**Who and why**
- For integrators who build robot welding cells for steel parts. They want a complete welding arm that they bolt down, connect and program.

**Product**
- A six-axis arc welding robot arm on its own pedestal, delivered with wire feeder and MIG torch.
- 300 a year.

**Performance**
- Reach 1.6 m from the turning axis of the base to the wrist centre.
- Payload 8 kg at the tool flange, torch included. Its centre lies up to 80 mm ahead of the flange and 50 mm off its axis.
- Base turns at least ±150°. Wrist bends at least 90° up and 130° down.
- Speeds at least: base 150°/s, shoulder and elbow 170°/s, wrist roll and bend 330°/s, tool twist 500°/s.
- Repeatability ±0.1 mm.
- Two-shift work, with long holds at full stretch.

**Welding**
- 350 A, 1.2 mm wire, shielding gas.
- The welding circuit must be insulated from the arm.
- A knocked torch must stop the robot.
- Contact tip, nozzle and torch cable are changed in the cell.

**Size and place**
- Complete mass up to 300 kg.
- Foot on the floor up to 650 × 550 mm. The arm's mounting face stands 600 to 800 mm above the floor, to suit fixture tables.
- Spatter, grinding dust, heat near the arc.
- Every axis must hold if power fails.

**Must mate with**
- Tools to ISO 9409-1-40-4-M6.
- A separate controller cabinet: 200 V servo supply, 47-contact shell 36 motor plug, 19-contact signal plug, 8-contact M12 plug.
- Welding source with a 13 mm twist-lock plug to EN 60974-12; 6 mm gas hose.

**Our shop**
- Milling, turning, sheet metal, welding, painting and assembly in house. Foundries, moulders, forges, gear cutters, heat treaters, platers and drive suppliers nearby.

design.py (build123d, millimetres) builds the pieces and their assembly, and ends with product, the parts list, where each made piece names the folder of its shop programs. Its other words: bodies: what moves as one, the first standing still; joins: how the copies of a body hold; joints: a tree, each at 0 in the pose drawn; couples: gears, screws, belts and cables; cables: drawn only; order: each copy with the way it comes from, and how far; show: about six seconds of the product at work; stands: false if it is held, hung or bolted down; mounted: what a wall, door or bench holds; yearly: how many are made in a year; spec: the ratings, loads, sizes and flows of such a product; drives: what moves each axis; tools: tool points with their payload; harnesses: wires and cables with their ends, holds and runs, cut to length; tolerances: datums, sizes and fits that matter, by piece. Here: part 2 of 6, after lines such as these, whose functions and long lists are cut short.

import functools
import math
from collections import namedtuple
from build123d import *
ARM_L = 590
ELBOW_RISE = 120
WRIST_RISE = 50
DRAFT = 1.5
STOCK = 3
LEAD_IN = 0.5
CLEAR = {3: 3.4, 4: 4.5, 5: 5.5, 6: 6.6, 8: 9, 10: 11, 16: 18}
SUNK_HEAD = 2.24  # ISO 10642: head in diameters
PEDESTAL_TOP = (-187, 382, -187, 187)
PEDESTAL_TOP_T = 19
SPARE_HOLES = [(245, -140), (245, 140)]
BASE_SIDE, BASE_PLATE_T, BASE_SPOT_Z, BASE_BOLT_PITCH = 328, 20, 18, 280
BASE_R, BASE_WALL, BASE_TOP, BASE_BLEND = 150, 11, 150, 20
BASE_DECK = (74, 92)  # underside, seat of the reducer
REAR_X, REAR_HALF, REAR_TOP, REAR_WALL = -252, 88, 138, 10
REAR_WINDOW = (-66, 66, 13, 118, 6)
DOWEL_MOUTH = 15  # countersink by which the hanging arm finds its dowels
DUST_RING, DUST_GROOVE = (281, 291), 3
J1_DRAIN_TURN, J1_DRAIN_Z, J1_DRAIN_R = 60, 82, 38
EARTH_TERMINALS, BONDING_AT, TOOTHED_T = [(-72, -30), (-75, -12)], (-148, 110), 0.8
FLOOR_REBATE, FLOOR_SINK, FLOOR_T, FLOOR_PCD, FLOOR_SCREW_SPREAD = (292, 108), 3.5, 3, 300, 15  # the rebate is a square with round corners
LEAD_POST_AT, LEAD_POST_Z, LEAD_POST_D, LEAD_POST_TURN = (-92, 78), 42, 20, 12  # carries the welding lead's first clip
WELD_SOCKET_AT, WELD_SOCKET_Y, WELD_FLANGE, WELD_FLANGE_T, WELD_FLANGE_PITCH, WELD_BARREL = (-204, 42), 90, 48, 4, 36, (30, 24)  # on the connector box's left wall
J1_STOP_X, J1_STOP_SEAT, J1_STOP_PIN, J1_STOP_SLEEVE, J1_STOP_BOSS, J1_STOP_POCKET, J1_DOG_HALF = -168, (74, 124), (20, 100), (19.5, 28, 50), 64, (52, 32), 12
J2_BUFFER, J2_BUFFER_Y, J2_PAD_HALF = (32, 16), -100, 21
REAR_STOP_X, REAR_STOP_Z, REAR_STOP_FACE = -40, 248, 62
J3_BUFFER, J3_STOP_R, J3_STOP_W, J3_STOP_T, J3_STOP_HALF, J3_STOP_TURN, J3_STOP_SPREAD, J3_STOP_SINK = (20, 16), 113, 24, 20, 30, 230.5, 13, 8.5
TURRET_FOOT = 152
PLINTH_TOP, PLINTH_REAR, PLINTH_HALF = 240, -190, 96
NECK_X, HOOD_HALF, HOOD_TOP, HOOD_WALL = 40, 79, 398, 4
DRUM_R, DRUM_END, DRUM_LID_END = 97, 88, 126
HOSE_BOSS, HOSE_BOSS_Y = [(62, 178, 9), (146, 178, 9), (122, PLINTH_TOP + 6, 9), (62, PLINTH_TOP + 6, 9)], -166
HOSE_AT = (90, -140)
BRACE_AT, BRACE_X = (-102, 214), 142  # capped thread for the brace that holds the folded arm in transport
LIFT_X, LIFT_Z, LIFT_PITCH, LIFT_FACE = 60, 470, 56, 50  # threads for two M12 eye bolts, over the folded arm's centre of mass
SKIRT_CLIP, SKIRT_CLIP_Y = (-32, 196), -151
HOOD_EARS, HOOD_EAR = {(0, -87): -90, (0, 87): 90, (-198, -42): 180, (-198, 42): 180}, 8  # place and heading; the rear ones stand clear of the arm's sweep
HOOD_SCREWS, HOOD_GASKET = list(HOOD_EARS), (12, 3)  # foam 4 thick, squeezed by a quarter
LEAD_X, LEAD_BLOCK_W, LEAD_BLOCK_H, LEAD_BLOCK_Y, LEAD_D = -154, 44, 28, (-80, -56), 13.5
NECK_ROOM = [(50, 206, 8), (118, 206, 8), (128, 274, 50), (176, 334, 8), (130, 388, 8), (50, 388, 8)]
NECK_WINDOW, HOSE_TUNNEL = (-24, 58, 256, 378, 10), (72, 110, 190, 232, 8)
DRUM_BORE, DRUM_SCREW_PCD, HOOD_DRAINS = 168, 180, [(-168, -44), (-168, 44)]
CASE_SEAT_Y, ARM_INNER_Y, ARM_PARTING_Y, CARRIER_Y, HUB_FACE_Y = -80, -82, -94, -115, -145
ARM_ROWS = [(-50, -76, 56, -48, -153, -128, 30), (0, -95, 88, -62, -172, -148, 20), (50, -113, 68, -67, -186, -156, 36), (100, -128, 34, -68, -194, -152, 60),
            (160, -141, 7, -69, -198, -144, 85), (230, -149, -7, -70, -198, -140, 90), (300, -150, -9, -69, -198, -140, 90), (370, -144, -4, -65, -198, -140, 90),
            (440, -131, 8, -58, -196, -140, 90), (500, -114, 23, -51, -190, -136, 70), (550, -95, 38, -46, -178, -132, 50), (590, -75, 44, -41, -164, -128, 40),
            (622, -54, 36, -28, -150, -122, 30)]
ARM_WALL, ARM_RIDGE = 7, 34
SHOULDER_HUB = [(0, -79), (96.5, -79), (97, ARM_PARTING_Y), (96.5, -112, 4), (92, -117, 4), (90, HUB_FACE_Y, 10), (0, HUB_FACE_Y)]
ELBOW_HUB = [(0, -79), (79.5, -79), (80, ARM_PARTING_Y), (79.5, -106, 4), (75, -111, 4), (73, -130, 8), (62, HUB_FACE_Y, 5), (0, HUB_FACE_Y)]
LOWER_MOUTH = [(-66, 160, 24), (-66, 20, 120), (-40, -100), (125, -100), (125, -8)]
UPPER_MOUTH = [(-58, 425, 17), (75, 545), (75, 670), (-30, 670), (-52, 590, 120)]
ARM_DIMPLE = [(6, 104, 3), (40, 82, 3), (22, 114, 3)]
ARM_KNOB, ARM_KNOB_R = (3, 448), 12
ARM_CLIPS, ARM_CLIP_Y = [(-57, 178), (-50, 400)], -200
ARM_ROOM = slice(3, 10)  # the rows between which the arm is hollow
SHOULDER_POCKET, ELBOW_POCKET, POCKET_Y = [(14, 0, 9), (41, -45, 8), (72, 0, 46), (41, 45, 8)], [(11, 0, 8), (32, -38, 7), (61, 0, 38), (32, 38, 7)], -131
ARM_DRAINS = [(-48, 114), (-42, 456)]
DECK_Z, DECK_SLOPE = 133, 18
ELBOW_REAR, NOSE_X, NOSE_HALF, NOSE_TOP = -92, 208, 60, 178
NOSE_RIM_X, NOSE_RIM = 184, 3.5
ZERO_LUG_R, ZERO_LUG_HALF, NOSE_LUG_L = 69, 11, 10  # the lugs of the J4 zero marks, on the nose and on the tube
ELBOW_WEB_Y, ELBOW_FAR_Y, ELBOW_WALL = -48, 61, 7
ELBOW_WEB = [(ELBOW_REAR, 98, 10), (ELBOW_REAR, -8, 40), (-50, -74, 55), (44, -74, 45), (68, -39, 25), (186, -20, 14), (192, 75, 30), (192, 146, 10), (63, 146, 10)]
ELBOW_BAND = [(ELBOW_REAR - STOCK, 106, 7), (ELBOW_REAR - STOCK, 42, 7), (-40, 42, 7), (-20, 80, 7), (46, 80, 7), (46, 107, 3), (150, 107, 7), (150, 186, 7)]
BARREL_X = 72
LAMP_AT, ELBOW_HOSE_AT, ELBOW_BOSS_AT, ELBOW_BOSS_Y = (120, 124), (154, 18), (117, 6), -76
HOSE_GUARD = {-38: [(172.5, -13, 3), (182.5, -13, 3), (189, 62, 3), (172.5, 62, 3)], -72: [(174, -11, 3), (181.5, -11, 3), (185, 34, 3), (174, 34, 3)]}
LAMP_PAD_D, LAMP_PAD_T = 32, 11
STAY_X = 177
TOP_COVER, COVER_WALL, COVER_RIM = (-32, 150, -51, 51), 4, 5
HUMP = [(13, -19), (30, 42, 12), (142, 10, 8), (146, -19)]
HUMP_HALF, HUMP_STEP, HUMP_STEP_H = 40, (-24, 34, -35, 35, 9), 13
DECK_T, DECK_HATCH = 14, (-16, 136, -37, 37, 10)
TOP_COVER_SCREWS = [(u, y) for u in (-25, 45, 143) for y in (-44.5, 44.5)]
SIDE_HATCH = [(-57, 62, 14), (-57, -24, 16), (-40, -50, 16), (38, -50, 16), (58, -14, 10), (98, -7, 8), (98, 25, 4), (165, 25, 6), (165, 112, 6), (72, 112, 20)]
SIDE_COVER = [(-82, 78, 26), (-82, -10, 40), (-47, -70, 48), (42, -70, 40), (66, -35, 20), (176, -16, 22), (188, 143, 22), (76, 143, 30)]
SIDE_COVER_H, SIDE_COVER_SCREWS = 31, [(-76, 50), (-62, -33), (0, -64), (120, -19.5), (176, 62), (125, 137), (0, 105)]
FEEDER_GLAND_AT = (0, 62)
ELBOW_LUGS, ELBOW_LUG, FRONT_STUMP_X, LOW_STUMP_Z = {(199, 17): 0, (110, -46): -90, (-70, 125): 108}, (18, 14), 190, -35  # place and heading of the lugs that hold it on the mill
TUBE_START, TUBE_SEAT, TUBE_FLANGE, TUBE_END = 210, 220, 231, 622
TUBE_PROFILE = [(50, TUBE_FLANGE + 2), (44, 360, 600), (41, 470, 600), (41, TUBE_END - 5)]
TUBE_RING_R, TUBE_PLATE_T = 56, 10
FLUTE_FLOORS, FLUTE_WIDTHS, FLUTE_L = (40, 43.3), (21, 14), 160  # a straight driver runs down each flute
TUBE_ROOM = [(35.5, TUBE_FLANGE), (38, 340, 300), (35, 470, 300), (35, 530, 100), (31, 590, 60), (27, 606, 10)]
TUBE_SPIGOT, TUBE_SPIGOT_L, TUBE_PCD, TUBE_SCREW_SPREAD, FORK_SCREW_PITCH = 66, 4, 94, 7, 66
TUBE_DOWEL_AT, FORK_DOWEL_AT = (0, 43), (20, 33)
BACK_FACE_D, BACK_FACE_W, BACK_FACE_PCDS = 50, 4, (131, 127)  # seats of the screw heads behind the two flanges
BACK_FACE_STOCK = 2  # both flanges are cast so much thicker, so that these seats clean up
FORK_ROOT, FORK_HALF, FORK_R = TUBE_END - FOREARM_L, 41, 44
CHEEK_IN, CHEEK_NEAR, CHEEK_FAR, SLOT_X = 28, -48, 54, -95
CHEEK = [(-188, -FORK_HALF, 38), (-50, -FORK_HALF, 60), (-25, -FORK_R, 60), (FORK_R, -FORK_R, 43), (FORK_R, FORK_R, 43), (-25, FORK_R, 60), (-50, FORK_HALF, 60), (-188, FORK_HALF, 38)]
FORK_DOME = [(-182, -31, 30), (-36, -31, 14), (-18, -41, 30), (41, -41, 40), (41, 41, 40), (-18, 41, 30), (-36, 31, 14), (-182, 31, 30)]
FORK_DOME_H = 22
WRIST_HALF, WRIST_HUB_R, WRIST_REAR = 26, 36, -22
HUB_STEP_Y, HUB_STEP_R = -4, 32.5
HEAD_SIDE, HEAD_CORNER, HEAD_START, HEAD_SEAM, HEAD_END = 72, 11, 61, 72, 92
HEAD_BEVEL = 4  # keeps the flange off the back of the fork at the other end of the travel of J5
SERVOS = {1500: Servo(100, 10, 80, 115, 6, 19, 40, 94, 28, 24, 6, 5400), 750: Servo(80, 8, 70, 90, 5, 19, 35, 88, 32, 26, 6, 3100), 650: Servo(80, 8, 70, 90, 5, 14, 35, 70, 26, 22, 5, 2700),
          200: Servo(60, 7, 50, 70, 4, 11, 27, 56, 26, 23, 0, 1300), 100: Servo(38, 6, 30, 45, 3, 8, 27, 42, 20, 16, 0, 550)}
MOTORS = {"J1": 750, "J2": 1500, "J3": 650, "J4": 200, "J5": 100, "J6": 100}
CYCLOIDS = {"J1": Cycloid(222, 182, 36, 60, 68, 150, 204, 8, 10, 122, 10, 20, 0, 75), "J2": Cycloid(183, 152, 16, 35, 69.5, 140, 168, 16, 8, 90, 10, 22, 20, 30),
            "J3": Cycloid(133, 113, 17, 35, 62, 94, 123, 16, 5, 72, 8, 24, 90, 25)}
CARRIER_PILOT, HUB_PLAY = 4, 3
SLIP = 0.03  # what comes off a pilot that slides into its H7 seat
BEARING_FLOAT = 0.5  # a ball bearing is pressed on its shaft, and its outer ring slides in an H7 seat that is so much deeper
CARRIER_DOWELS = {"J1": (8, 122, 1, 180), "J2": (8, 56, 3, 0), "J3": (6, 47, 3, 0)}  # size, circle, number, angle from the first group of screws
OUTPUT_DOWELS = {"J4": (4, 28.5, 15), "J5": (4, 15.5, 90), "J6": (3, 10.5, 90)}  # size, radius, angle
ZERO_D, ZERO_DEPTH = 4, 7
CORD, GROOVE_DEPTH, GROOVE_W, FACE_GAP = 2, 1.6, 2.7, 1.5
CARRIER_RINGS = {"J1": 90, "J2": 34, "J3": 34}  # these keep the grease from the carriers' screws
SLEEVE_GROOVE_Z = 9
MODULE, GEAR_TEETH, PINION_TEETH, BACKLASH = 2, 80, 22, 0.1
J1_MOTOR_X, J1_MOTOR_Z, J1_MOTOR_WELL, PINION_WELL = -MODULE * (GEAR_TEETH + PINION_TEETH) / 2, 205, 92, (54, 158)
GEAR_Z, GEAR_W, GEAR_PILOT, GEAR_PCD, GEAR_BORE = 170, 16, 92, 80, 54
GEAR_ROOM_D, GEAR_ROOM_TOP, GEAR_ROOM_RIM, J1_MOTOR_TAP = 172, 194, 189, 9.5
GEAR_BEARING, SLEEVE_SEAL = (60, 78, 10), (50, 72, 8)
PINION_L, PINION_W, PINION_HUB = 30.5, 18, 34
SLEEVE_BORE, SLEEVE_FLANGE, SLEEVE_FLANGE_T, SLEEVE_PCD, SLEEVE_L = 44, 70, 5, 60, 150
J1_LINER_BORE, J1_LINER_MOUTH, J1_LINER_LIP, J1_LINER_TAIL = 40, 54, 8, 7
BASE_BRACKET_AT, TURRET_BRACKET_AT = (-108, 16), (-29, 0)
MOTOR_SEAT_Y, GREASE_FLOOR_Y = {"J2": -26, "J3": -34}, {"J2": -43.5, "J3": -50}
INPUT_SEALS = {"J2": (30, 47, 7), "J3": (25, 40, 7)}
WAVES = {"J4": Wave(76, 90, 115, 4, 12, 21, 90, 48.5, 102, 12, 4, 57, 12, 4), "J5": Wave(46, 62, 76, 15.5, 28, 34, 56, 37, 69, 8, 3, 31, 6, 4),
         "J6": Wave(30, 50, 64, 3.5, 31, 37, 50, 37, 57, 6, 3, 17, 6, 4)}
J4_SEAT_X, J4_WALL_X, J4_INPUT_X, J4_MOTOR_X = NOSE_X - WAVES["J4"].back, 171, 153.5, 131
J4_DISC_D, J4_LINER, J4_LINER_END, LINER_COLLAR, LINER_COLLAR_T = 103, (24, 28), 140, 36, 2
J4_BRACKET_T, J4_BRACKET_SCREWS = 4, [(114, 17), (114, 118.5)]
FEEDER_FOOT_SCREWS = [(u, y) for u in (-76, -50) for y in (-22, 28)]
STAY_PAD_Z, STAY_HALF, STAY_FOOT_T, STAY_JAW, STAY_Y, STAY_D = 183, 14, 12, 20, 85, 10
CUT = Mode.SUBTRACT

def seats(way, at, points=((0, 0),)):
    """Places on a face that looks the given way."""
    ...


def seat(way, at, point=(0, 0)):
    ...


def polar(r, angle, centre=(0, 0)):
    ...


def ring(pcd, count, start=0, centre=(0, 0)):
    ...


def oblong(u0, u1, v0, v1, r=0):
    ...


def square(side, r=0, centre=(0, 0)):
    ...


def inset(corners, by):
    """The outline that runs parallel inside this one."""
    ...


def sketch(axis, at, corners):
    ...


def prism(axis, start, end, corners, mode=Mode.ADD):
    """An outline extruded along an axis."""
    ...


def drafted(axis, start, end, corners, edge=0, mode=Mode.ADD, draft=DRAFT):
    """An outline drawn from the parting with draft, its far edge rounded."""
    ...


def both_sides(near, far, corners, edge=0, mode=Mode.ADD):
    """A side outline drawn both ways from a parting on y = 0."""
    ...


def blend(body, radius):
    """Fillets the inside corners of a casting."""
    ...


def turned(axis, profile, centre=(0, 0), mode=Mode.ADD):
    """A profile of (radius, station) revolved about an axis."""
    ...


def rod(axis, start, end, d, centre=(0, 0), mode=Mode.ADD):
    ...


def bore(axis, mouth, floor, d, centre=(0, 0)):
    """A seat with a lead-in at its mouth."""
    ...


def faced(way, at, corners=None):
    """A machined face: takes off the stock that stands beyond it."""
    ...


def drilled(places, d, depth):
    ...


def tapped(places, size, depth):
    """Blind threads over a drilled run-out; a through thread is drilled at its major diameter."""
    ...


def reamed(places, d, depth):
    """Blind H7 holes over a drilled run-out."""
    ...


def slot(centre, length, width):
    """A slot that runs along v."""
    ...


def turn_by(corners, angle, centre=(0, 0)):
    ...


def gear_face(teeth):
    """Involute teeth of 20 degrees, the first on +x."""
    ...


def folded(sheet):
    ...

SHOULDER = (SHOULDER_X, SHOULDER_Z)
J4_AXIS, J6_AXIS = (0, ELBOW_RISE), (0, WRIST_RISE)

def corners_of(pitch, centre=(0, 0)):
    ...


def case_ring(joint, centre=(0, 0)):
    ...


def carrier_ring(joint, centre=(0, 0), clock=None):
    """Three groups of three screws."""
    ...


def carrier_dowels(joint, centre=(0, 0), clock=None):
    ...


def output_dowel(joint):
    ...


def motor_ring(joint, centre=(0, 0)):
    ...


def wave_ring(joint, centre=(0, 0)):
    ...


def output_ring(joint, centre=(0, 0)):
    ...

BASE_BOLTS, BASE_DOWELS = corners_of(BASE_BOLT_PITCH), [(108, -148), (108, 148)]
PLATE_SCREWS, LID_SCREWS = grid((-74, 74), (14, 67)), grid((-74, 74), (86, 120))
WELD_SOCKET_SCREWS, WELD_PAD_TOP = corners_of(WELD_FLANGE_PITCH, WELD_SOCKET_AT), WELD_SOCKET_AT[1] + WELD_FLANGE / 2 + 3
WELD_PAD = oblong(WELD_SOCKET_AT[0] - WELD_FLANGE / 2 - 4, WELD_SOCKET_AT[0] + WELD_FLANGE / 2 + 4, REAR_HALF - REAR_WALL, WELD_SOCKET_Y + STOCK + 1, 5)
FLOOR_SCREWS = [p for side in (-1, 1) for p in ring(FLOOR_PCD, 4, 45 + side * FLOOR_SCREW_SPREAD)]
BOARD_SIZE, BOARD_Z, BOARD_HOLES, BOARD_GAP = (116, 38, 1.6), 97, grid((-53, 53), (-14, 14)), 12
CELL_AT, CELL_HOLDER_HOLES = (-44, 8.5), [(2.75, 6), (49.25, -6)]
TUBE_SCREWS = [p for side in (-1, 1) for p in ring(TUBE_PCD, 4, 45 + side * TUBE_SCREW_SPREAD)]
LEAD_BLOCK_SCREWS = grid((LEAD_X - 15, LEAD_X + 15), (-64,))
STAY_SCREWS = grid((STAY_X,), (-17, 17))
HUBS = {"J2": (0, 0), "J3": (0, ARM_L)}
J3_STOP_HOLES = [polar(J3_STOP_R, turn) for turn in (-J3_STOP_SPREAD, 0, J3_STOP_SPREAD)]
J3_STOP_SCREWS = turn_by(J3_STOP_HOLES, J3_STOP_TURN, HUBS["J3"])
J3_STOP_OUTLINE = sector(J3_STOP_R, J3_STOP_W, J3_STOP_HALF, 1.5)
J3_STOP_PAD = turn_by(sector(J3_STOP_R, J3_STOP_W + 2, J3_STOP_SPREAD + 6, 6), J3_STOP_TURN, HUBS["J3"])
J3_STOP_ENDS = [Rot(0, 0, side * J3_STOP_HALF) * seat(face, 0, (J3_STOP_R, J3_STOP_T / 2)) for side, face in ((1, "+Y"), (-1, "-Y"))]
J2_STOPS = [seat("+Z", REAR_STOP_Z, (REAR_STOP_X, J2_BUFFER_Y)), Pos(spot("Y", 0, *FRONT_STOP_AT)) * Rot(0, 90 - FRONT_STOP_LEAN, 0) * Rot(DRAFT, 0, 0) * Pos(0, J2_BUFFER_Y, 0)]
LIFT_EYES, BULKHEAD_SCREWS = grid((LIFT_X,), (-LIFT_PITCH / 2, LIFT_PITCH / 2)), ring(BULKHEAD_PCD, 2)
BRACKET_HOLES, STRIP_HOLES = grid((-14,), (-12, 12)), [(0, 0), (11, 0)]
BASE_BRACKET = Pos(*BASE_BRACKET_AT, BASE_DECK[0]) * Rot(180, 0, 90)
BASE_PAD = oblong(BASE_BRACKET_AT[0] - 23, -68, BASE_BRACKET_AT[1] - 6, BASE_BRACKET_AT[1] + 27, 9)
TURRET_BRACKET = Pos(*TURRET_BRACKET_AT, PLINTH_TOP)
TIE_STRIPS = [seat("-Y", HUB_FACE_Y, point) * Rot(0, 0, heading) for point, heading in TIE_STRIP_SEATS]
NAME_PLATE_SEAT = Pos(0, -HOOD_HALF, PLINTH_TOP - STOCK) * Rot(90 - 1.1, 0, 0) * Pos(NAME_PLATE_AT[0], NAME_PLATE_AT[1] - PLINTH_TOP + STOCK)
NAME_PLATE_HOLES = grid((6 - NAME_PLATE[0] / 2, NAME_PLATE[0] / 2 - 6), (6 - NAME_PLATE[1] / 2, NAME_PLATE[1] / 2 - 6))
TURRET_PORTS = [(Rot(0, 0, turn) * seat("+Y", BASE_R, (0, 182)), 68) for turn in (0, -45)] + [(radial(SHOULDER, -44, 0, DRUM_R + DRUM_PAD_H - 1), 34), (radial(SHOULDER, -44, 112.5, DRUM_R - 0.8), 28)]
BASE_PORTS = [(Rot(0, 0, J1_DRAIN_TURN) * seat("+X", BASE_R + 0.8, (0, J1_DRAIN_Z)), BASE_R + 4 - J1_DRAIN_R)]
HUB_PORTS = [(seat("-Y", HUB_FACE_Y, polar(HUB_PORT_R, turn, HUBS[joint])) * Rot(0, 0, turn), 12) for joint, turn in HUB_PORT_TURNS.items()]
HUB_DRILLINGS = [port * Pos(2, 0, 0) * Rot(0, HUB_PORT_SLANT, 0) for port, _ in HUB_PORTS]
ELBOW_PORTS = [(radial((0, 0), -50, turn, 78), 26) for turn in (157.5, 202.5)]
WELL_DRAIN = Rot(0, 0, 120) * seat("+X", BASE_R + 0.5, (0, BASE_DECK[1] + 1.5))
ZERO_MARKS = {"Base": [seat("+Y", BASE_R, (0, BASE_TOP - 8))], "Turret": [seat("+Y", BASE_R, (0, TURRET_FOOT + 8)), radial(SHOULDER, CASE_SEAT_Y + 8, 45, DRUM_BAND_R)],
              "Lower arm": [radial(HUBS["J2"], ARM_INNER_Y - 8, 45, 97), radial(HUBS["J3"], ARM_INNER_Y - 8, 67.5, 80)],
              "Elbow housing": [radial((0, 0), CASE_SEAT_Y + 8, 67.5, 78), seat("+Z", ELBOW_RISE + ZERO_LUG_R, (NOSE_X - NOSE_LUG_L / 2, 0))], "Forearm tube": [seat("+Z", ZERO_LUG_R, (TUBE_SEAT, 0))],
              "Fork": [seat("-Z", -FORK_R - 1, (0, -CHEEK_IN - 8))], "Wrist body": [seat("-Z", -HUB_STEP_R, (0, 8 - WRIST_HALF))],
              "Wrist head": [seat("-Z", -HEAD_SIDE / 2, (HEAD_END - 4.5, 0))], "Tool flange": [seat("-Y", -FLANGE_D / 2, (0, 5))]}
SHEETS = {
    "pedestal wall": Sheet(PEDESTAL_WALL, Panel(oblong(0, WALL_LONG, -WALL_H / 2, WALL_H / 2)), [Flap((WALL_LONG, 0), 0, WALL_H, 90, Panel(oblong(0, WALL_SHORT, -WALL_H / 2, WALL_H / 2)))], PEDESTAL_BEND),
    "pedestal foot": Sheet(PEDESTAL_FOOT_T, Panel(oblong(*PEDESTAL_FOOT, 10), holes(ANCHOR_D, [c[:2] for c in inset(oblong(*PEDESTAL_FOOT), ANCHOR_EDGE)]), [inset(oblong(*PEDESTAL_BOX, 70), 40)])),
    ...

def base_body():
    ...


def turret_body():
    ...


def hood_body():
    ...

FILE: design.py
@functools.cache
def hood_room():
    """The inside, the open front, and the notch for the lead block."""
    with BuildPart() as body:
        drafted("Z", PLINTH_TOP - STOCK, HOOD_TOP - HOOD_WALL, inset(oblong(PLINTH_REAR, NECK_X + 25, -HOOD_HALF, HOOD_HALF, 12), HOOD_WALL), 3, draft=1.1)
        prism("Y", -100, 100, oblong(NECK_X - HOOD_GASKET[1], NECK_X + 40, PLINTH_TOP - 5, HOOD_TOP + 1))
        notch = LEAD_BLOCK_W / 2 + 1
        prism("Y", -100, -60, [(LEAD_X - notch - 1, PLINTH_TOP - 5), (LEAD_X + notch + 1, PLINTH_TOP - 5), (LEAD_X + notch, PLINTH_TOP + LEAD_BLOCK_H + 1, 3), (LEAD_X - notch, PLINTH_TOP + LEAD_BLOCK_H + 1, 3)])
    return body.part


def arm_section(row, wall=0):
    z, rear, front, ridge_x, ridge_y, crown_y, crown_r = row
    back = ARM_PARTING_Y + 10
    corners = [(rear, back, 10), (ridge_x - ARM_RIDGE / 2, ridge_y, 12), (ridge_x + ARM_RIDGE / 2, ridge_y, 24), (front - 9, crown_y, crown_r), (front, back, 10)]
    return sketch("Z", z, inset(corners, wall))


@functools.cache
def arm_body():
    with BuildPart() as body:
        loft([arm_section(row) for row in ARM_ROWS])
        for mouth in (LOWER_MOUTH, UPPER_MOUTH):
            drafted("Y", HUB_FACE_Y + 2, -210, mouth, mode=CUT, draft=-3)
        turned("Y", SHOULDER_HUB)
        turned("Y", ELBOW_HUB, (0, ARM_L))
        for clip in ARM_CLIPS:
            turned("Y", [(0, -180), (9, -180), (8, ARM_CLIP_Y - 2), (0, ARM_CLIP_Y - 2)], clip)
        turned("Y", [(0, ARM_PARTING_Y + 9), (ARM_KNOB_R - 1, ARM_PARTING_Y + 9, 3), (ARM_KNOB_R, ARM_PARTING_Y), (ARM_KNOB_R - 1, ARM_PARTING_Y - 12, 3), (0, ARM_PARTING_Y - 12)], ARM_KNOB)
        for end in (ARM_INNER_Y + STOCK, ARM_PARTING_Y - 10):
            drafted("Y", ARM_PARTING_Y, end, J3_STOP_PAD)
        drafted("Y", -136, -190, ARM_DIMPLE, mode=CUT, draft=-3)
    return body.part


DECK = Pos(0, 0, DECK_Z) * Rot(0, -DECK_SLOPE, 0)


def over_deck(height):
    return DECK * Solid.make_box(290, 200, 90, Plane((-130, -100, height)))


@functools.cache
def elbow_body():
    low = ELBOW_RISE - NOSE_HALF + 2
    nose = [(-NOSE_HALF, low, 56), (NOSE_HALF, low, 56), (NOSE_HALF, NOSE_TOP - 1, 24), (0, NOSE_TOP + 1, 200), (-NOSE_HALF, NOSE_TOP - 1, 24)]
    rim, (half, side) = inset(nose, -NOSE_RIM), (size / 2 for size in ELBOW_LUG)
    with BuildPart() as body:
        loft([sketch("X", x, corners) for x, corners in ((BARREL_X - 5, nose), (NOSE_RIM_X - 8, nose), (NOSE_RIM_X, rim), (NOSE_X + 8, rim))], ruled=True)
        prism("Z", 0, 200, [(BARREL_X - 4, 0), (BARREL_X + 1, -70), (NOSE_X + 1.5, -70), (NOSE_X + 3.5, 0), (NOSE_X + 1.5, 70), (BARREL_X + 1, 70)], Mode.INTERSECT)
        add(over_deck(-2), mode=CUT)
        drafted("Y", 0, ELBOW_WEB_Y, ELBOW_WEB, 7)
        drafted("Y", 0, ELBOW_FAR_Y + STOCK, ELBOW_WEB)
        both_sides(2 - NOSE_HALF, NOSE_HALF - 2, ELBOW_BAND, 3)
        turned("Y", [(0, CASE_SEAT_Y - STOCK), (77, CASE_SEAT_Y - STOCK), (79, 0), (60, 12), (0, 12)])
        turned("Y", [(0, ELBOW_BOSS_Y), (16, ELBOW_BOSS_Y, 2), (16.7, ELBOW_WEB_Y - 2, 3), (21, ELBOW_WEB_Y + 2), (0, ELBOW_WEB_Y + 2)], ELBOW_BOSS_AT)  # J3 stop dog
        loft([sketch("Y", y, corners) for y, corners in HOSE_GUARD.items()], ruled=True)
        both_sides(-30, 30, oblong(STAY_X - 17, STAY_X + 17, 160, NOSE_TOP + 9, 4), 2)
        both_sides(-ZERO_LUG_HALF, ZERO_LUG_HALF, oblong(NOSE_X - NOSE_LUG_L, NOSE_X + STOCK, NOSE_TOP - 4, ELBOW_RISE + ZERO_LUG_R, 3), 2)
        for lug, heading in ELBOW_LUGS.items():
            both_sides(-side, side, turn_by(oblong(-17, half, -half, half, 2), heading, lug))
    return body.part


def hump(wall):
    with BuildPart() as body:
        drafted("Z", -20, 60, oblong(0, 170, wall - HUMP_HALF, HUMP_HALF - wall), draft=4)
        prism("Y", -50, 50, inset(HUMP, wall), Mode.INTERSECT)
        fillet([e for e in body.edges() if abs(e.center().Y) > 25 and e.center().Z > -14], 7 - wall)
        drafted("Z", -STOCK, HUMP_STEP_H - wall, inset(oblong(*HUMP_STEP), wall), 6 - wall, draft=4)
        prism("Z", -30, -STOCK if wall else 0, square(400), CUT)
    return body.part


@functools.cache
def top_cover_body():
    with BuildPart() as body:
        add(hump(0))
        drafted("Z", -STOCK, COVER_RIM, oblong(*TOP_COVER, 9), 1.5)
    return body.part


@functools.cache
def tube_body():
    plate, ring_back = TUBE_END - TUBE_PLATE_T, TUBE_FLANGE + BACK_FACE_STOCK

    def flute(x, floor, width, turn):
        return Rot(turn, 0, 0) * sketch("X", x, [(-width / 2, floor, 3), (width / 2, floor, 3), (width / 2 + 17, floor + 15), (-width / 2 - 17, floor + 15)])

    with BuildPart() as body:
        turned("X", [(0, TUBE_SEAT), (TUBE_PROFILE[0][0], TUBE_SEAT), *TUBE_PROFILE, (0, TUBE_END - 5)])
        for turn in (45, 135, 225, 315):
            loft([flute(*section, turn) for section in zip((TUBE_SEAT + 2, TUBE_FLANGE + FLUTE_L), FLUTE_FLOORS, FLUTE_WIDTHS)], ruled=True, mode=CUT)
            loft([flute(TUBE_END, 36, 9, turn), flute(plate - 70, 41.5, 4, turn)], ruled=True, mode=CUT)
        turned("X", [(0, TUBE_START - 4), (TUBE_RING_R, TUBE_START - 4), (TUBE_RING_R, ring_back + 0.2, 2), (0, ring_back + 1.6)])
        both_sides(-FORK_HALF - 1, FORK_HALF + 1, oblong(plate - BACK_FACE_STOCK - 1.5, TUBE_END + 3.5, -FORK_HALF - 1.5, FORK_HALF + 1.5))
        fillet([e for e in body.edges() if min(abs(e.center().Y), abs(e.center().Z)) > FORK_HALF and e.center().X > plate], 8)
        turned("X", [(0, TUBE_END), (TUBE_SPIGOT / 2 + 2.5, TUBE_END), (TUBE_SPIGOT / 2 + 2.5, TUBE_END + 8), (0, TUBE_END + 8)])
        prism("Z", -80, 80, [(TUBE_START - 3, 0), (TUBE_START - 1.7, -60), (TUBE_END + 5.7, -60), (TUBE_END + 7, 0), (TUBE_END + 5.7, 60), (TUBE_START - 1.7, 60)], Mode.INTERSECT)
        both_sides(-ZERO_LUG_HALF, ZERO_LUG_HALF, oblong(TUBE_START + 2, TUBE_FLANGE - 1, 45, ZERO_LUG_R, 3), 2)
    return body.part


@functools.cache
def fork_body():
    with BuildPart() as body:
        both_sides(-FORK_HALF - 1, FORK_HALF + 1, oblong(FORK_ROOT - 3.5, -140, -FORK_HALF - 0.5, FORK_HALF + 0.5))
        fillet([e for e in body.edges() if min(abs(e.center().Y), abs(e.center().Z)) > FORK_HALF - 2], 8)
        both_sides(CHEEK_NEAR - 2, CHEEK_FAR + 2, inset(CHEEK, -1.5))
        blend(body, 3)
    return body.part


@functools.cache
def fork_cover_body():
    with BuildPart() as body:
        drafted("Z", -STOCK, COVER_RIM, CHEEK, 1.5)
        drafted("Z", 0, FORK_DOME_H, FORK_DOME, 8, draft=4)
    return body.part


@functools.cache
def wrist_body():
    with BuildPart() as body:
        both_sides(-HEAD_SIDE / 2, HEAD_SIDE / 2, oblong(HEAD_START - 1, HEAD_SEAM + 5, WRIST_RISE - HEAD_SIDE / 2 - 0.5, WRIST_RISE + HEAD_SIDE / 2 + 0.5))
        fillet([e for e in body.edges() if min(abs(e.center().Y), abs(e.center().Z - WRIST_RISE)) > 30], HEAD_CORNER)
        both_sides(0.5 - WRIST_HALF, WRIST_HALF - 0.5, [(WRIST_REAR, 10, 7), (20, -16, 7), (42, 20, 15), (HEAD_SEAM - 2, 20, 7), (HEAD_SEAM - 2, WRIST_RISE + 28, 7), (WRIST_REAR, WRIST_RISE + 26, 7)], 5)
        turned("Y", [(0, -WRIST_HALF - 2), (HUB_STEP_R - 0.8, -WRIST_HALF - 2), (HUB_STEP_R, 0), (HUB_STEP_R - 0.8, WRIST_HALF + 2), (0, WRIST_HALF + 2)])
        blend(body, 2)
        turned("Y", [(0, HUB_STEP_Y), (WRIST_HUB_R - 0.15, HUB_STEP_Y, 1.5), (WRIST_HUB_R, 0), (WRIST_HUB_R - 1, WRIST_HALF + 2), (0, WRIST_HALF + 2)])
        rear, top = HEAD_START - 1, WRIST_RISE + HEAD_SIDE / 2 + 0.5
        for side in (-1, 1):
            drafted("Y", 0, side * 40, [(rear - 1, top - HEAD_BEVEL - 1), (rear + HEAD_BEVEL + 1, top + 1), (rear - 1, top + 1)], mode=CUT, draft=-DRAFT)
    return body.part


# ---------------------------------------------------------------- pedestal and base

def make_pedestal_top():
    with BuildPart() as top:
        prism("Z", -PEDESTAL_TOP_T, 0, oblong(*PEDESTAL_TOP, 4))
        drilled(seats("+Z", 0, BASE_BOLTS + SPARE_HOLES), 16, PEDESTAL_TOP_T)
        drilled(seats("+Z", 0, BASE_DOWELS), 10, PEDESTAL_TOP_T)
    return top.part


def make_pedestal_wall():
    return folded(SHEETS["pedestal wall"])


def make_pedestal_foot():
    return folded(SHEETS["pedestal foot"])


@functools.cache
def base_room():
    """The cable room under the deck, and its duct to the connector plate."""
    inside, ceiling = BASE_R - BASE_WALL, BASE_DECK[0] + 2
    with BuildPart() as room:
        turned("Z", [(0, -STOCK), (inside + 2, -STOCK), (inside, ceiling, 8), (84, ceiling, 3), (80, BASE_DECK[0] - 2), (0, BASE_DECK[0] - 2)])
        prism("Y", REAR_WALL + 2 - REAR_HALF, REAR_HALF - REAR_WALL - 2,
              [(REAR_X + 14, REAR_WALL, 4), (-110, REAR_WALL), (-110, ceiling - 9), (-BASE_R - 2, ceiling - 9, 8), (-BASE_R - 2, REAR_TOP - REAR_WALL, 6), (REAR_X + 14, REAR_TOP - REAR_WALL, 6)])
        prism("X", REAR_X - 8, REAR_X + 20, oblong(*REAR_WINDOW))
        prism("Z", BASE_DECK[0] - 2, ceiling + 1, oblong(BASE_BRACKET_AT[0] - 21, -70, BASE_BRACKET_AT[1], BASE_BRACKET_AT[1] + 23, 5), CUT)
        prism("Z", BASE_DECK[0] - 2, ceiling + 1, turn_by(oblong(70, BASE_R, -10, 10), J1_DRAIN_TURN), CUT)
        turned("Z", [(0, J1_STOP_SEAT[0]), (J1_STOP_BOSS / 2, J1_STOP_SEAT[0], 5), (J1_STOP_BOSS / 2, REAR_TOP), (0, REAR_TOP)], (J1_STOP_X, 0), CUT)
        turned("Z", [(0, LEAD_POST_Z - 2), (LEAD_POST_D / 2, LEAD_POST_Z - 2), (LEAD_POST_D / 2 + 1.5, ceiling + 1), (0, ceiling + 1)], LEAD_POST_AT, CUT)
    return room.part


@functools.cache
def base_well():
    """The well in which the J1 reducer's case turns."""
    inside, floor, boss = BASE_R - BASE_WALL, BASE_DECK[1] - 2, BASE_DECK[1] + CARRIER_PILOT
    with BuildPart() as well:
        turned("Z", [(0, boss), (84, boss, 2), (87, floor, 3), (inside - 3, floor, 8), (inside - 1, BASE_TOP + STOCK), (0, BASE_TOP + STOCK)])
    return well.part

def make_base():
    under, deck = BASE_DECK
    with BuildPart() as base:
        add(base_body())
        add([base_room(), base_well()], mode=CUT)
        faced("-Z", 0)
        faced("+Z", BASE_TOP)
        faced("-X", REAR_X)
        drilled(seats("+Z", BASE_SPOT_Z + 2, BASE_BOLTS), 32, 2)
        drilled(seats("+Z", BASE_PLATE_T, BASE_BOLTS), CLEAR[16], BASE_PLATE_T)
        drilled(seats("+Z", BASE_PLATE_T, BASE_DOWELS), 10, BASE_PLATE_T)
        for dowel in BASE_DOWELS:
            turned("Z", [(0, 0), (DOWEL_MOUTH / 2, 0), (0, DOWEL_MOUTH / 2)], dowel, CUT)
        turned("Z", oblong(DUST_RING[0] / 2, DUST_RING[1] / 2, BASE_TOP - DUST_GROOVE, BASE_TOP), mode=CUT)
        bore("Z", deck + CARRIER_PILOT, deck, CYCLOIDS["J1"].carrier)
        rod("Z", deck - FACE_GAP, deck, CARRIER_RINGS["J1"] + 2 * CORD, mode=CUT)
        rod("Z", under - 3, under, 170, mode=CUT)
        faced("-Z", under, BASE_PAD)
        bore("Z", under, deck, SLEEVE_SEAL[0])
        drilled(seats("+Z", deck, carrier_ring("J1")), CLEAR[10], deck - under)
        tapped(seats("-Z", under, ring(SLEEVE_PCD, 4, 45)), 4, 9)
        tapped([BASE_BRACKET * Pos(*p) for p in BRACKET_HOLES], 5, 10)
        tapped(seats("-X", REAR_X, PLATE_SCREWS + LID_SCREWS), 5, 9)
        drilled(seats("+Z", deck, carrier_dowels("J1")), CARRIER_DOWELS["J1"][0], deck - under)
        prism("Z", J1_STOP_SEAT[1], BASE_TOP, slot((J1_STOP_X, 0), *J1_STOP_POCKET), CUT)
        bore("Z", J1_STOP_SEAT[1], J1_STOP_SEAT[0] - 1, J1_STOP_PIN[0], (J1_STOP_X, 0))
        faced("-Z", FLOOR_SINK, square(*FLOOR_REBATE))
        tapped(seats("-Z", FLOOR_SINK, FLOOR_SCREWS), 4, 9)
        rod("Z", LEAD_POST_Z - STOCK, LEAD_POST_Z, LEAD_POST_D + 4, LEAD_POST_AT, CUT)
        tapped([seat("-Z", LEAD_POST_Z, LEAD_POST_AT)], 5, 10)
        faced("+Y", WELD_SOCKET_Y, oblong(WELD_PAD[0][0], WELD_PAD[1][0], 0, WELD_PAD_TOP))
        drilled([seat("+Y", WELD_SOCKET_Y, WELD_SOCKET_AT)], WELD_BARREL[0] + 1, WELD_BARREL[1])
        tapped(seats("+Y", WELD_SOCKET_Y, WELD_SOCKET_SCREWS), 4, 9)
        tapped(seats("-Z", under, EARTH_TERMINALS), 5, 10)
        drilled(seats("+Z", BASE_PLATE_T, [BONDING_AT]), 20, BASE_PLATE_T - BASE_SPOT_Z)
        drilled(seats("+Z", BASE_SPOT_Z, [BONDING_AT]), 8, BASE_SPOT_Z)
        drilled(seats("+Z", deck, [polar(J1_DRAIN_R, J1_DRAIN_TURN)]), 6, deck - J1_DRAIN_Z)
        grease_ports(BASE_PORTS)
        drilled([WELL_DRAIN], 6, 26)
        drilled(ZERO_MARKS["Base"], ZERO_D, ZERO_DEPTH)
    return base.part


def make_base_floor():
    """Closes the cable room; the welding lead's loop slides on it."""
    with BuildPart() as floor:
        add(folded(SHEETS["base floor"]))
        for screw in FLOOR_SCREWS:
            turned("Z", [(0, 0), (SUNK_HEAD * 4 / 2, 0), (0, SUNK_HEAD * 4 / 2)], screw, CUT)
    return floor.part


def make_connector_plate():
    return folded(SHEETS["connector plate"])


def make_battery_lid():
    """Comes off with the board, to change the cell and to reach the encoder plugs."""
    return folded(SHEETS["battery lid"])


def make_battery_board():
    length, width, thickness = BOARD_SIZE
    with BuildPart() as board:
        prism("Z", 0, thickness, oblong(-length / 2, length / 2, -width / 2, width / 2))
        drilled(seats("+Z", thickness, BOARD_HOLES), 3.2, thickness)
        drilled(seats("+Z", thickness, [(CELL_AT[0] + u, CELL_AT[1] + v) for u, v in CELL_HOLDER_HOLES]), 2.65, thickness)
    return board.part


def make_harness_bracket():
    return folded(SHEETS["harness bracket"])


def cable_sleeve_blank():
    inner, outer = SLEEVE_BORE / 2, (SLEEVE_SEAL[0] - SLIP) / 2
    with BuildPart() as sleeve:
        turned("Z", [(inner + 2, -SLEEVE_FLANGE_T), (SLEEVE_FLANGE / 2, -SLEEVE_FLANGE_T), (SLEEVE_FLANGE / 2, 0), (outer, 0), (outer, SLEEVE_L - 2), (outer - 0.8, SLEEVE_L),
                     (inner, SLEEVE_L), (inner, 2 - SLEEVE_FLANGE_T)])
    return sleeve.part


def make_cable_sleeve():
    with BuildPart() as sleeve:
        add(cable_sleeve_blank())
        turned("Z", oblong(SLEEVE_SEAL[0] / 2 - GROOVE_DEPTH, SLEEVE_FLANGE, SLEEVE_GROOVE_Z, SLEEVE_GROOVE_Z + GROOVE_W), mode=CUT)
        drilled(seats("+Z", 0, ring(SLEEVE_PCD, 4, 45)), CLEAR[4], SLEEVE_FLANGE_T)
    return sleeve.part


def make_j1_liner():
    """Lines the cable sleeve; the cables slide round its flared mouth as J1 turns."""
    inner, outer, mouth, top = J1_LINER_BORE / 2, SLEEVE_BORE / 2, J1_LINER_MOUTH / 2, SLEEVE_L + J1_LINER_LIP
    with BuildPart() as liner:
        turned("Z", [(inner + 1, -J1_LINER_TAIL), (outer - 0.15, -J1_LINER_TAIL), (outer - 0.15, SLEEVE_L - 22), (outer + 0.04, SLEEVE_L - 20), (outer + 0.04, SLEEVE_L), (mouth, SLEEVE_L),
                     (mouth, top), (mouth - 2, top), (inner + 2.5, top - 1.5), (inner + 0.7, top - 4.5), (inner, SLEEVE_L), (inner, 2 - J1_LINER_TAIL)])
    return liner.part


# ---------------------------------------------------------------- turret

def centre_gear_blank():
    shoulder, journal, tip = GEAR_ROOM_TOP - GEAR_Z, GEAR_BEARING[0] / 2 + 0.005, MODULE * (GEAR_TEETH / 2 + 1)
    top = shoulder + GEAR_BEARING[2]
    with BuildPart() as blank:
        turned("Z", [(GEAR_BORE / 2, 2), (GEAR_PILOT / 2, 2), (GEAR_PILOT / 2, 0), (tip, 0), (tip, GEAR_W), (journal + 2.5, GEAR_W), (journal + 2.5, shoulder), (journal, shoulder),
                     (journal, top - 1), (journal - LEAD_IN, top), (GEAR_BORE / 2, top)])
    return blank.part


def make_centre_gear():
    with BuildPart() as gear:
        add(centre_gear_blank())
        extrude(gear_face(GEAR_TEETH), 50, dir=(0, 0, 1), mode=Mode.INTERSECT)
        drilled(seats("+Z", GEAR_W, ring(GEAR_PCD, 6)), CLEAR[5], GEAR_W)
    return gear.part


def pinion_blank():
    shaft, tip = SERVOS[MOTORS["J1"]].shaft / 2, MODULE * (PINION_TEETH / 2 + 1)
    with BuildPart() as blank:
        turned("Z", [(shaft, 0), (tip, 0), (tip, PINION_W), (PINION_HUB / 2, PINION_W), (PINION_HUB / 2, PINION_L), (shaft + LEAD_IN, PINION_L), (shaft, PINION_L - LEAD_IN)])
    return blank.part


def keyway(servo):
    """DIN 6885 keyway of a hub, toward +x."""
    return oblong(0, servo.shaft / 2 + servo.key / 2 - 0.2, -servo.key / 2, servo.key / 2)


def make_pinion():
    with BuildPart() as pinion:
        add(pinion_blank())
        extrude(gear_face(PINION_TEETH), PINION_L, dir=(0, 0, 1), mode=Mode.INTERSECT)
        prism("Z", 0, PINION_L, keyway(SERVOS[MOTORS["J1"]]), CUT)
    return pinion.part


@functools.cache
def turret_room():
    """Gear room, motor wells, the hollow neck and its tunnel to the hose boss."""
    wall_y = MOTOR_SEAT_Y["J2"] + STOCK
    with BuildPart() as room:
        turned("Z", [(0, 140), (GEAR_ROOM_D / 2 + 1, 140), (GEAR_ROOM_D / 2, GEAR_ROOM_RIM, 3), (58, GEAR_ROOM_RIM, 4), (53, GEAR_ROOM_TOP, 4), (29, GEAR_ROOM_TOP), (29, PLINTH_TOP + 10), (0, PLINTH_TOP + 10)])
        prism("Z", J1_MOTOR_Z + STOCK, PLINTH_TOP + 10, square(J1_MOTOR_WELL - 2 * STOCK, 9, (J1_MOTOR_X, 0)))
        prism("Y", -PLINTH_HALF - 2, PLINTH_HALF + 2, oblong(PLINTH_REAR - 22, NECK_X, PLINTH_TOP, HOOD_TOP + 8))
        prism("Y", -PLINTH_HALF - 2, -HOOD_HALF - 2, oblong(REAR_STOP_X - J2_PAD_HALF, REAR_STOP_X + J2_PAD_HALF, PLINTH_TOP, REAR_STOP_Z + 6), CUT)
        prism("X", NECK_X - 1, 60, oblong(*NECK_WINDOW))
        prism("Y", wall_y + 1, HOOD_HALF - 13, NECK_ROOM)
        prism("Y", 13 - HOOD_HALF, 0, [*NECK_ROOM[:2], (128, 274, 20), (128, 305, 8), (50, 305, 8)])
        prism("Y", HOSE_BOSS_Y + 9, -50, oblong(*HOSE_TUNNEL))
        rod("Y", wall_y, DRUM_END + 10, DRUM_BORE, SHOULDER)
        rod("Y", CASE_SEAT_Y - 10, GREASE_FLOOR_Y["J2"] - STOCK, CYCLOIDS["J2"].body - 2 * STOCK, SHOULDER)
        rod("Y", CASE_SEAT_Y, 0, 32, SHOULDER)
    return room.part


def drive_seats(joint, centre, face_d):
    """Seats of a main axis: the reducer's case from one side, the motor from the other, the shaft seal between."""
    unit, servo, floor, motor_y = CYCLOIDS[joint], SERVOS[MOTORS[joint]], GREASE_FLOOR_Y[joint], MOTOR_SEAT_Y[joint]
    _, seal_d, seal_w = INPUT_SEALS[joint]
    rod("Y", CASE_SEAT_Y - 10, CASE_SEAT_Y, face_d, centre, CUT)
    bore("Y", CASE_SEAT_Y, floor, unit.body, centre)
    bore("Y", floor, floor + seal_w, seal_d, centre)
    rod("Y", floor, motor_y, seal_d - 6, centre, CUT)
    prism("Y", motor_y, motor_y + STOCK, square(servo.side + 4, 11, centre), CUT)
    bore("Y", motor_y, motor_y - 4, servo.pilot, centre)
    tapped(seats("-Y", CASE_SEAT_Y, case_ring(joint, centre)), unit.screw, 14)
    tapped(seats("+Y", motor_y, motor_ring(joint, centre)), servo.screw, 2 * servo.screw - 0.5)


def grease_ports(ports):
    for place, depth in ports:
        drilled([place], 10, 10)
        drilled([place], 9, depth)
        with Locations(place * Pos(0, 0, -depth)):
            Cone(0, 4.5, 2.7, align=(Align.CENTER, Align.CENTER, Align.MAX), mode=CUT)


def make_turret():
    motor, (_, bearing_d, bearing_w), (_, seal_d, seal_w) = (J1_MOTOR_X, 0), GEAR_BEARING, SLEEVE_SEAL
    with BuildPart() as turret:
        add(turret_body())
        add(turret_room(), mode=CUT)
        faced("-Z", TURRET_FOOT)
        bore("Z", TURRET_FOOT, TURRET_FOOT + 10, CYCLOIDS["J1"].body)
        bore("Z", GEAR_ROOM_TOP, GEAR_ROOM_TOP + bearing_w + BEARING_FLOAT, bearing_d)
        bore("Z", GEAR_ROOM_TOP + bearing_w + BEARING_FLOAT, GEAR_ROOM_TOP + bearing_w + seal_w + 2, seal_d)
        tapped(seats("-Z", TURRET_FOOT, case_ring("J1")), 10, 18)
        prism("Z", J1_MOTOR_Z, PLINTH_TOP, square(J1_MOTOR_WELL, 11, motor), CUT)
        bore("Z", J1_MOTOR_Z, J1_MOTOR_Z - 4, SERVOS[MOTORS["J1"]].pilot, motor)
        rod("Z", PINION_WELL[1], J1_MOTOR_Z, PINION_WELL[0], motor, CUT)
        tapped(seats("+Z", J1_MOTOR_Z, motor_ring("J1", motor)), 5, J1_MOTOR_TAP)
        drive_seats("J2", SHOULDER, 2 * DRUM_R)
        rod("Y", DRUM_END, DRUM_END + 10, 2 * DRUM_R, SHOULDER, CUT)
        tapped(seats("+Y", DRUM_END, ring(DRUM_SCREW_PCD, 6, 0, SHOULDER)), 4, 8)
        drilled(seats("+Z", PLINTH_TOP + 8, [HOSE_AT]), 34, 6)
        drilled(seats("+Z", PLINTH_TOP + 2, [HOSE_AT]), 25, 13)
        drilled([J2_STOPS[0] * Pos(0, 0, 6)], REAR_STOP_FACE, 6)
        tapped(J2_STOPS, 8, 14)
        drilled(seats("+X", BRACE_X + 8, [BRACE_AT]), 28, 8)
        tapped(seats("+X", BRACE_X, [BRACE_AT]), 8, 14)
        faced("+Z", LIFT_Z, oblong(LIFT_X - LIFT_FACE / 2, LIFT_X + LIFT_FACE / 2, -DRUM_END - 10, DRUM_END + 10))
        tapped(seats("+Z", LIFT_Z, LIFT_EYES), 12, 22)
        drilled(seats("-Y", SKIRT_CLIP_Y - 3, [SKIRT_CLIP]), 22, 3)
        tapped(seats("-Y", SKIRT_CLIP_Y, [SKIRT_CLIP]), 5, 10)
        tapped(seats("+Z", PLINTH_TOP, HOOD_SCREWS + LEAD_BLOCK_SCREWS) + [TURRET_BRACKET * Pos(*p) for p in BRACKET_HOLES], 5, 10)
        drilled(seats("+Z", PLINTH_TOP, HOOD_DRAINS), 8.5, 70)
        grease_ports(TURRET_PORTS)
        drilled(ZERO_MARKS["Turret"], ZERO_D, ZERO_DEPTH)
    return turret.part


def make_turret_hood():
    with BuildPart() as hood:
        add(hood_body())
        add(hood_room(), mode=CUT)
        faced("-Z", PLINTH_TOP)
        drilled(seats("+Z", PLINTH_TOP + HOOD_EAR, HOOD_SCREWS), CLEAR[5], HOOD_EAR)
        drilled([NAME_PLATE_SEAT * Pos(*p) for p in NAME_PLATE_HOLES], 3, HOOD_WALL + 1)
    return hood.part


def make_name_plate():
    return folded(SHEETS["name plate"])


def make_lead_block():
    """Insulating bush in which the welding lead leaves the hood."""
    half = LEAD_BLOCK_W / 2
    with BuildPart() as block:
        prism("Y", *LEAD_BLOCK_Y, [(-half, 0), (half, 0), (half, LEAD_BLOCK_H, 3), (-half, LEAD_BLOCK_H, 3)])
        bore("Y", *LEAD_BLOCK_Y, LEAD_D, (0, LEAD_BLOCK_H / 2))
        drilled(seats("+Z", LEAD_BLOCK_H, [(x - LEAD_X, y) for x, y in LEAD_BLOCK_SCREWS]), CLEAR[5], LEAD_BLOCK_H)
    return block.part


def cover(body, room, screws):
    """A cast cover with its rim faced and drilled for M4."""
    with BuildPart() as part:
        add(body)
        add(room, mode=CUT)
        faced("-Z", 0)
        drilled(seats("+Z", COVER_RIM + 1, screws), CLEAR[4], COVER_RIM + 1)
    return part.part


def drum_lid_body():
    rim, top = DRUM_R - 2, DRUM_LID_END - DRUM_END
    with BuildPart() as body:
        turned("Z", [(0, -STOCK), (rim, -STOCK), (rim - 0.3, COVER_RIM, 1.5), (83, COVER_RIM, 3), (58, top, 10), (0, top)])
    return body.part


def drum_lid_room():
    top = DRUM_LID_END - DRUM_END - COVER_WALL
    with BuildPart() as room:
        turned("Z", [(0, -STOCK), (83, -STOCK), (56, top, 6), (0, top)])
    return room.part


def make_drum_lid():
    return cover(drum_lid_body(), drum_lid_room(), ring(DRUM_SCREW_PCD, 6))


# ---------------------------------------------------------------- lower arm

@functools.cache
def arm_room():
    with BuildPart() as room:
        loft([arm_section(row, ARM_WALL) for row in ARM_ROWS[ARM_ROOM]])
        rod("Y", -170, -70, 52, (22, 100), CUT)  # metal behind the dimple
        for clip in ARM_CLIPS:
            rod("Y", -210, -184, 16, clip, CUT)
        prism("Y", ARM_PARTING_Y - 10, ARM_INNER_Y, J3_STOP_PAD, CUT)
    return room.part


def hub_pockets(joint):
    return [turn_by(SHOULDER_POCKET if joint == "J2" else ELBOW_POCKET, CYCLOIDS[joint].clock + turn, HUBS[joint]) for turn in (0, 120, 240)]


def make_lower_arm():
    with BuildPart() as arm:
        add(arm_body())
        add(arm_room(), mode=CUT)
        faced("+Y", ARM_INNER_Y)
        for joint, centre in HUBS.items():
            unit = CYCLOIDS[joint]
            bore("Y", ARM_INNER_Y, CARRIER_Y + CARRIER_PILOT + 2, unit.flange + HUB_PLAY, centre)
            bore("Y", CARRIER_Y + CARRIER_PILOT + 2, CARRIER_Y, unit.carrier, centre)
            rod("Y", CARRIER_Y - FACE_GAP, CARRIER_Y, CARRIER_RINGS[joint] + 2 * CORD, centre, CUT)
            for pocket in hub_pockets(joint):
                prism("Y", HUB_FACE_Y - 30, POCKET_Y, pocket, CUT)
            drilled(seats("-Y", POCKET_Y, carrier_ring(joint, centre)), CLEAR[unit.carrier_screw], CARRIER_Y - POCKET_Y)
            drilled(seats("-Y", POCKET_Y, carrier_dowels(joint, centre)), CARRIER_DOWELS[joint][0], CARRIER_Y - POCKET_Y)
        grease_ports(HUB_PORTS)
        drilled(HUB_DRILLINGS, 4, 35)
        tapped(seats("+Y", ARM_INNER_Y, J3_STOP_SCREWS), 8, 16)
        drilled(ZERO_MARKS["Lower arm"], ZERO_D, ZERO_DEPTH)
        drilled(seats("+Y", ARM_INNER_Y, ARM_DRAINS), 8.5, 14)
        drilled(seats("-Y", ARM_CLIP_Y - 3, ARM_CLIPS), 22, 3)
        tapped(seats("-Y", ARM_CLIP_Y, ARM_CLIPS), 5, 10)
        tapped([strip * Pos(*p) for strip in TIE_STRIPS for p in STRIP_HOLES], 4, 10)
    return arm.part


def make_j2_load_plate():
    return folded(SHEETS["J2 load plate"])


def make_j3_load_plate():
    return folded(SHEETS["J3 load plate"])


def make_j3_stop_block():
    """Stands on the arm's inner face with a buffer at each end, in the path of the elbow's dog."""
    with BuildPart() as block:
        prism("Z", 0, J3_STOP_T, J3_STOP_OUTLINE)
        drilled(seats("+Z", J3_STOP_T, J3_STOP_HOLES), CLEAR[8], J3_STOP_T)
        drilled(seats("+Z", J3_STOP_T, J3_STOP_HOLES), 14, J3_STOP_SINK)
        tapped(J3_STOP_ENDS, 8, 14)
    return block.part


def make_tie_strip():
    return folded(SHEETS["tie strip"])


# ---------------------------------------------------------------- elbow

@functools.cache
def elbow_room():
    with BuildPart() as room:
        prism("Y", ELBOW_WEB_Y + ELBOW_WALL, ELBOW_FAR_Y - 12, inset(ELBOW_WEB, ELBOW_WALL + 1))
        rod("X", BARREL_X + ELBOW_WALL, J4_WALL_X, 2 * (NOSE_HALF - ELBOW_WALL - 3), J4_AXIS)
        prism("X", J4_WALL_X, NOSE_X, square(400), CUT)
        add(over_deck(-DECK_T), mode=CUT)
        rod("Y", CASE_SEAT_Y, MOTOR_SEAT_Y["J3"] + STOCK, 124, mode=CUT)
        rod("Y", -NOSE_HALF, 3 - NOSE_HALF + LAMP_PAD_T, LAMP_PAD_D, LAMP_AT, CUT)
        extrude(DECK * sketch("Z", -DECK_T - 12, oblong(*DECK_HATCH)), 40, dir=Plane(DECK).z_dir)
        prism("Y", 20, ELBOW_FAR_Y + 10, SIDE_HATCH)
        rod("X", J4_WALL_X - 1, NOSE_X + 10, WAVES["J4"].rear - 2 * STOCK, J4_AXIS)
        rod("Y", CASE_SEAT_Y - 10, GREASE_FLOOR_Y["J3"] - STOCK, CYCLOIDS["J3"].body - 2 * STOCK)
        rod("Y", CASE_SEAT_Y, 0, 26)
    return room.part


def make_elbow_housing():
    (_, front_z), (low_x, _), _ = ELBOW_LUGS
    with BuildPart() as housing:
        add(elbow_body())
        add([elbow_room(), over_deck(0)], mode=CUT)
        faced("+Y", ELBOW_FAR_Y)
        faced("+X", NOSE_X)
        faced("+Z", STAY_PAD_Z, oblong(STAY_X - 20, STAY_X + 20, -40, 40))
        prism("X", FRONT_STUMP_X, NOSE_X, square(30, 0, (0, front_z)), CUT)
        prism("Z", LOW_STUMP_Z - 30, LOW_STUMP_Z, square(30, 0, (low_x, 0)), CUT)
        drive_seats("J3", (0, 0), 170)
        bore("X", NOSE_X, J4_SEAT_X, WAVES["J4"].flange + 1, J4_AXIS)
        bore("X", J4_SEAT_X, J4_WALL_X - 1, WAVES["J4"].rear, J4_AXIS)
        tapped(seats("+X", J4_SEAT_X, wave_ring("J4", J4_AXIS)), WAVES["J4"].screw, 12)
        tapped([DECK * Pos(*p) for p in TOP_COVER_SCREWS], 4, 8)
        drilled([DECK * Pos(*p) for p in FEEDER_FOOT_SCREWS], 6, DECK_T + 1)
        tapped(seats("+Y", ELBOW_FAR_Y, SIDE_COVER_SCREWS + J4_BRACKET_SCREWS), 4, 8)
        tapped(seats("+Z", STAY_PAD_Z, STAY_SCREWS), 6, 10)
        drilled(seats("-Y", -NOSE_HALF - 1, [LAMP_AT]), 34, 4)
        drilled(seats("-Y", 3 - NOSE_HALF, [LAMP_AT]), 22, 12)
        drilled(seats("-Y", ELBOW_WEB_Y, [ELBOW_HOSE_AT]), 25, ELBOW_WALL + 1)
        tapped(seats("-Y", ELBOW_BOSS_Y, [ELBOW_BOSS_AT]), 8, 14)  # takes the transport brace
        drilled(seats("-X", ELBOW_REAR - 4, [FEEDER_GLAND_AT]), 28, 4)
        drilled(seats("-X", ELBOW_REAR, [FEEDER_GLAND_AT]), 20, 10)
        grease_ports(ELBOW_PORTS)
        drilled(ZERO_MARKS["Elbow housing"], ZERO_D, ZERO_DEPTH)
    return housing.part


def make_elbow_top_cover():
    return cover(top_cover_body(), hump(COVER_WALL), TOP_COVER_SCREWS)


SIDE_COVER_RIM, SIDE_COVER_HOLES = [(x, -z, r) for x, z, r in SIDE_COVER], [(x, -z) for x, z in SIDE_COVER_SCREWS]


def side_cover_body():
    with BuildPart() as body:
        drafted("Z", -STOCK, COVER_RIM, SIDE_COVER_RIM, 1.5)
        drafted("Z", 0, SIDE_COVER_H, inset(SIDE_COVER_RIM, 10), 7)
    return body.part


def side_cover_room():
    with BuildPart() as room:
        drafted("Z", -STOCK, SIDE_COVER_H - 3.5, inset(SIDE_COVER_RIM, 13.7), 3.5)
    return room.part


def make_elbow_side_cover():
    return cover(side_cover_body(), side_cover_room(), SIDE_COVER_HOLES)


def make_j4_motor_bracket():
    return folded(SHEETS["J4 motor bracket"])


def make_j4_output_disc():
    """Carries the forearm on the J4 reducer's output."""
    hole, rim, pilot, face = J4_LINER[1] / 2, (J4_DISC_D - SLIP) / 2, WAVES["J4"].output / 2, TUBE_SEAT - NOSE_X
    with BuildPart() as disc:
        turned("Z", [(hole, LINER_COLLAR_T), (LINER_COLLAR / 2 + 0.5, LINER_COLLAR_T), (LINER_COLLAR / 2 + 0.5, 0),
                     (pilot, 0), (pilot, LEAD_IN - 2), (pilot + LEAD_IN, -2), (rim, -2), (rim, face - LEAD_IN), (rim - LEAD_IN, face), (hole + LEAD_IN, face), (hole, face - LEAD_IN)])
        drilled(seats("+Z", face, output_ring("J4")), CLEAR[4], face)
        drilled(seats("+Z", face, TUBE_SCREWS + [TUBE_DOWEL_AT]), 5, face + 2)
        drilled(seats("+Z", face, output_dowel("J4")), OUTPUT_DOWELS["J4"][0], face)
    return disc.part


def make_j4_liner():
    """Keeps the wrist's wires off the reducer's spinning input shaft; its collar is caught between disc and reducer."""
    (inner, outer), face, end = (d / 2 for d in J4_LINER), TUBE_SEAT - NOSE_X, J4_LINER_END - NOSE_X
    with BuildPart() as liner:
        turned("Z", [(inner + LEAD_IN, end), (outer - LEAD_IN, end), (outer - LEAD_IN, 0), (LINER_COLLAR / 2, 0), (LINER_COLLAR / 2, LINER_COLLAR_T), (outer + 0.04, LINER_COLLAR_T),
                     (outer + 0.04, face - 1), (outer - LEAD_IN, face), (inner + 1, face), (inner, face - 2), (inner, end + LEAD_IN)])
    return liner.part


# ---------------------------------------------------------------- forearm and wrist

def tube_room(past=10):
    with BuildPart() as room:
        turned("X", [(0, TUBE_START - past), (TUBE_ROOM[0][0], TUBE_START - past), *TUBE_ROOM, (TUBE_ROOM[-1][0], TUBE_END + past), (0, TUBE_END + past)])
    return room.part

def make_forearm_tube():
    plate, spigot, tip = TUBE_END - TUBE_PLATE_T, (TUBE_SPIGOT - SLIP) / 2, TUBE_END + TUBE_SPIGOT_L
    with BuildPart() as tube:
        add(tube_body())
        add(tube_room(), mode=CUT)
        faced("-X", TUBE_START)
        bore("X", TUBE_START, TUBE_SEAT, J4_DISC_D)
        turned("X", [(0, tip), (spigot - LEAD_IN, tip), (spigot, tip - LEAD_IN), (spigot, TUBE_END), (70, TUBE_END), (70, tip + 9), (0, tip + 9)], mode=CUT)
        drilled(seats("-X", TUBE_SEAT, TUBE_SCREWS), CLEAR[5], 13)
        drilled(seats("+X", TUBE_FLANGE + BACK_FACE_W, ring(BACK_FACE_PCDS[0], 4, 45)), BACK_FACE_D, BACK_FACE_W)
        drilled(seats("+X", TUBE_END, corners_of(FORK_SCREW_PITCH)), CLEAR[6], 13)
        drilled(seats("-X", plate - BACK_FACE_W, ring(BACK_FACE_PCDS[1], 4, 45)), BACK_FACE_D, BACK_FACE_W)
        reamed([seat("-X", TUBE_SEAT, TUBE_DOWEL_AT), seat("+X", TUBE_END, FORK_DOWEL_AT)], 5, 7)
        drilled(ZERO_MARKS["Forearm tube"], ZERO_D, ZERO_DEPTH)
    return tube.part
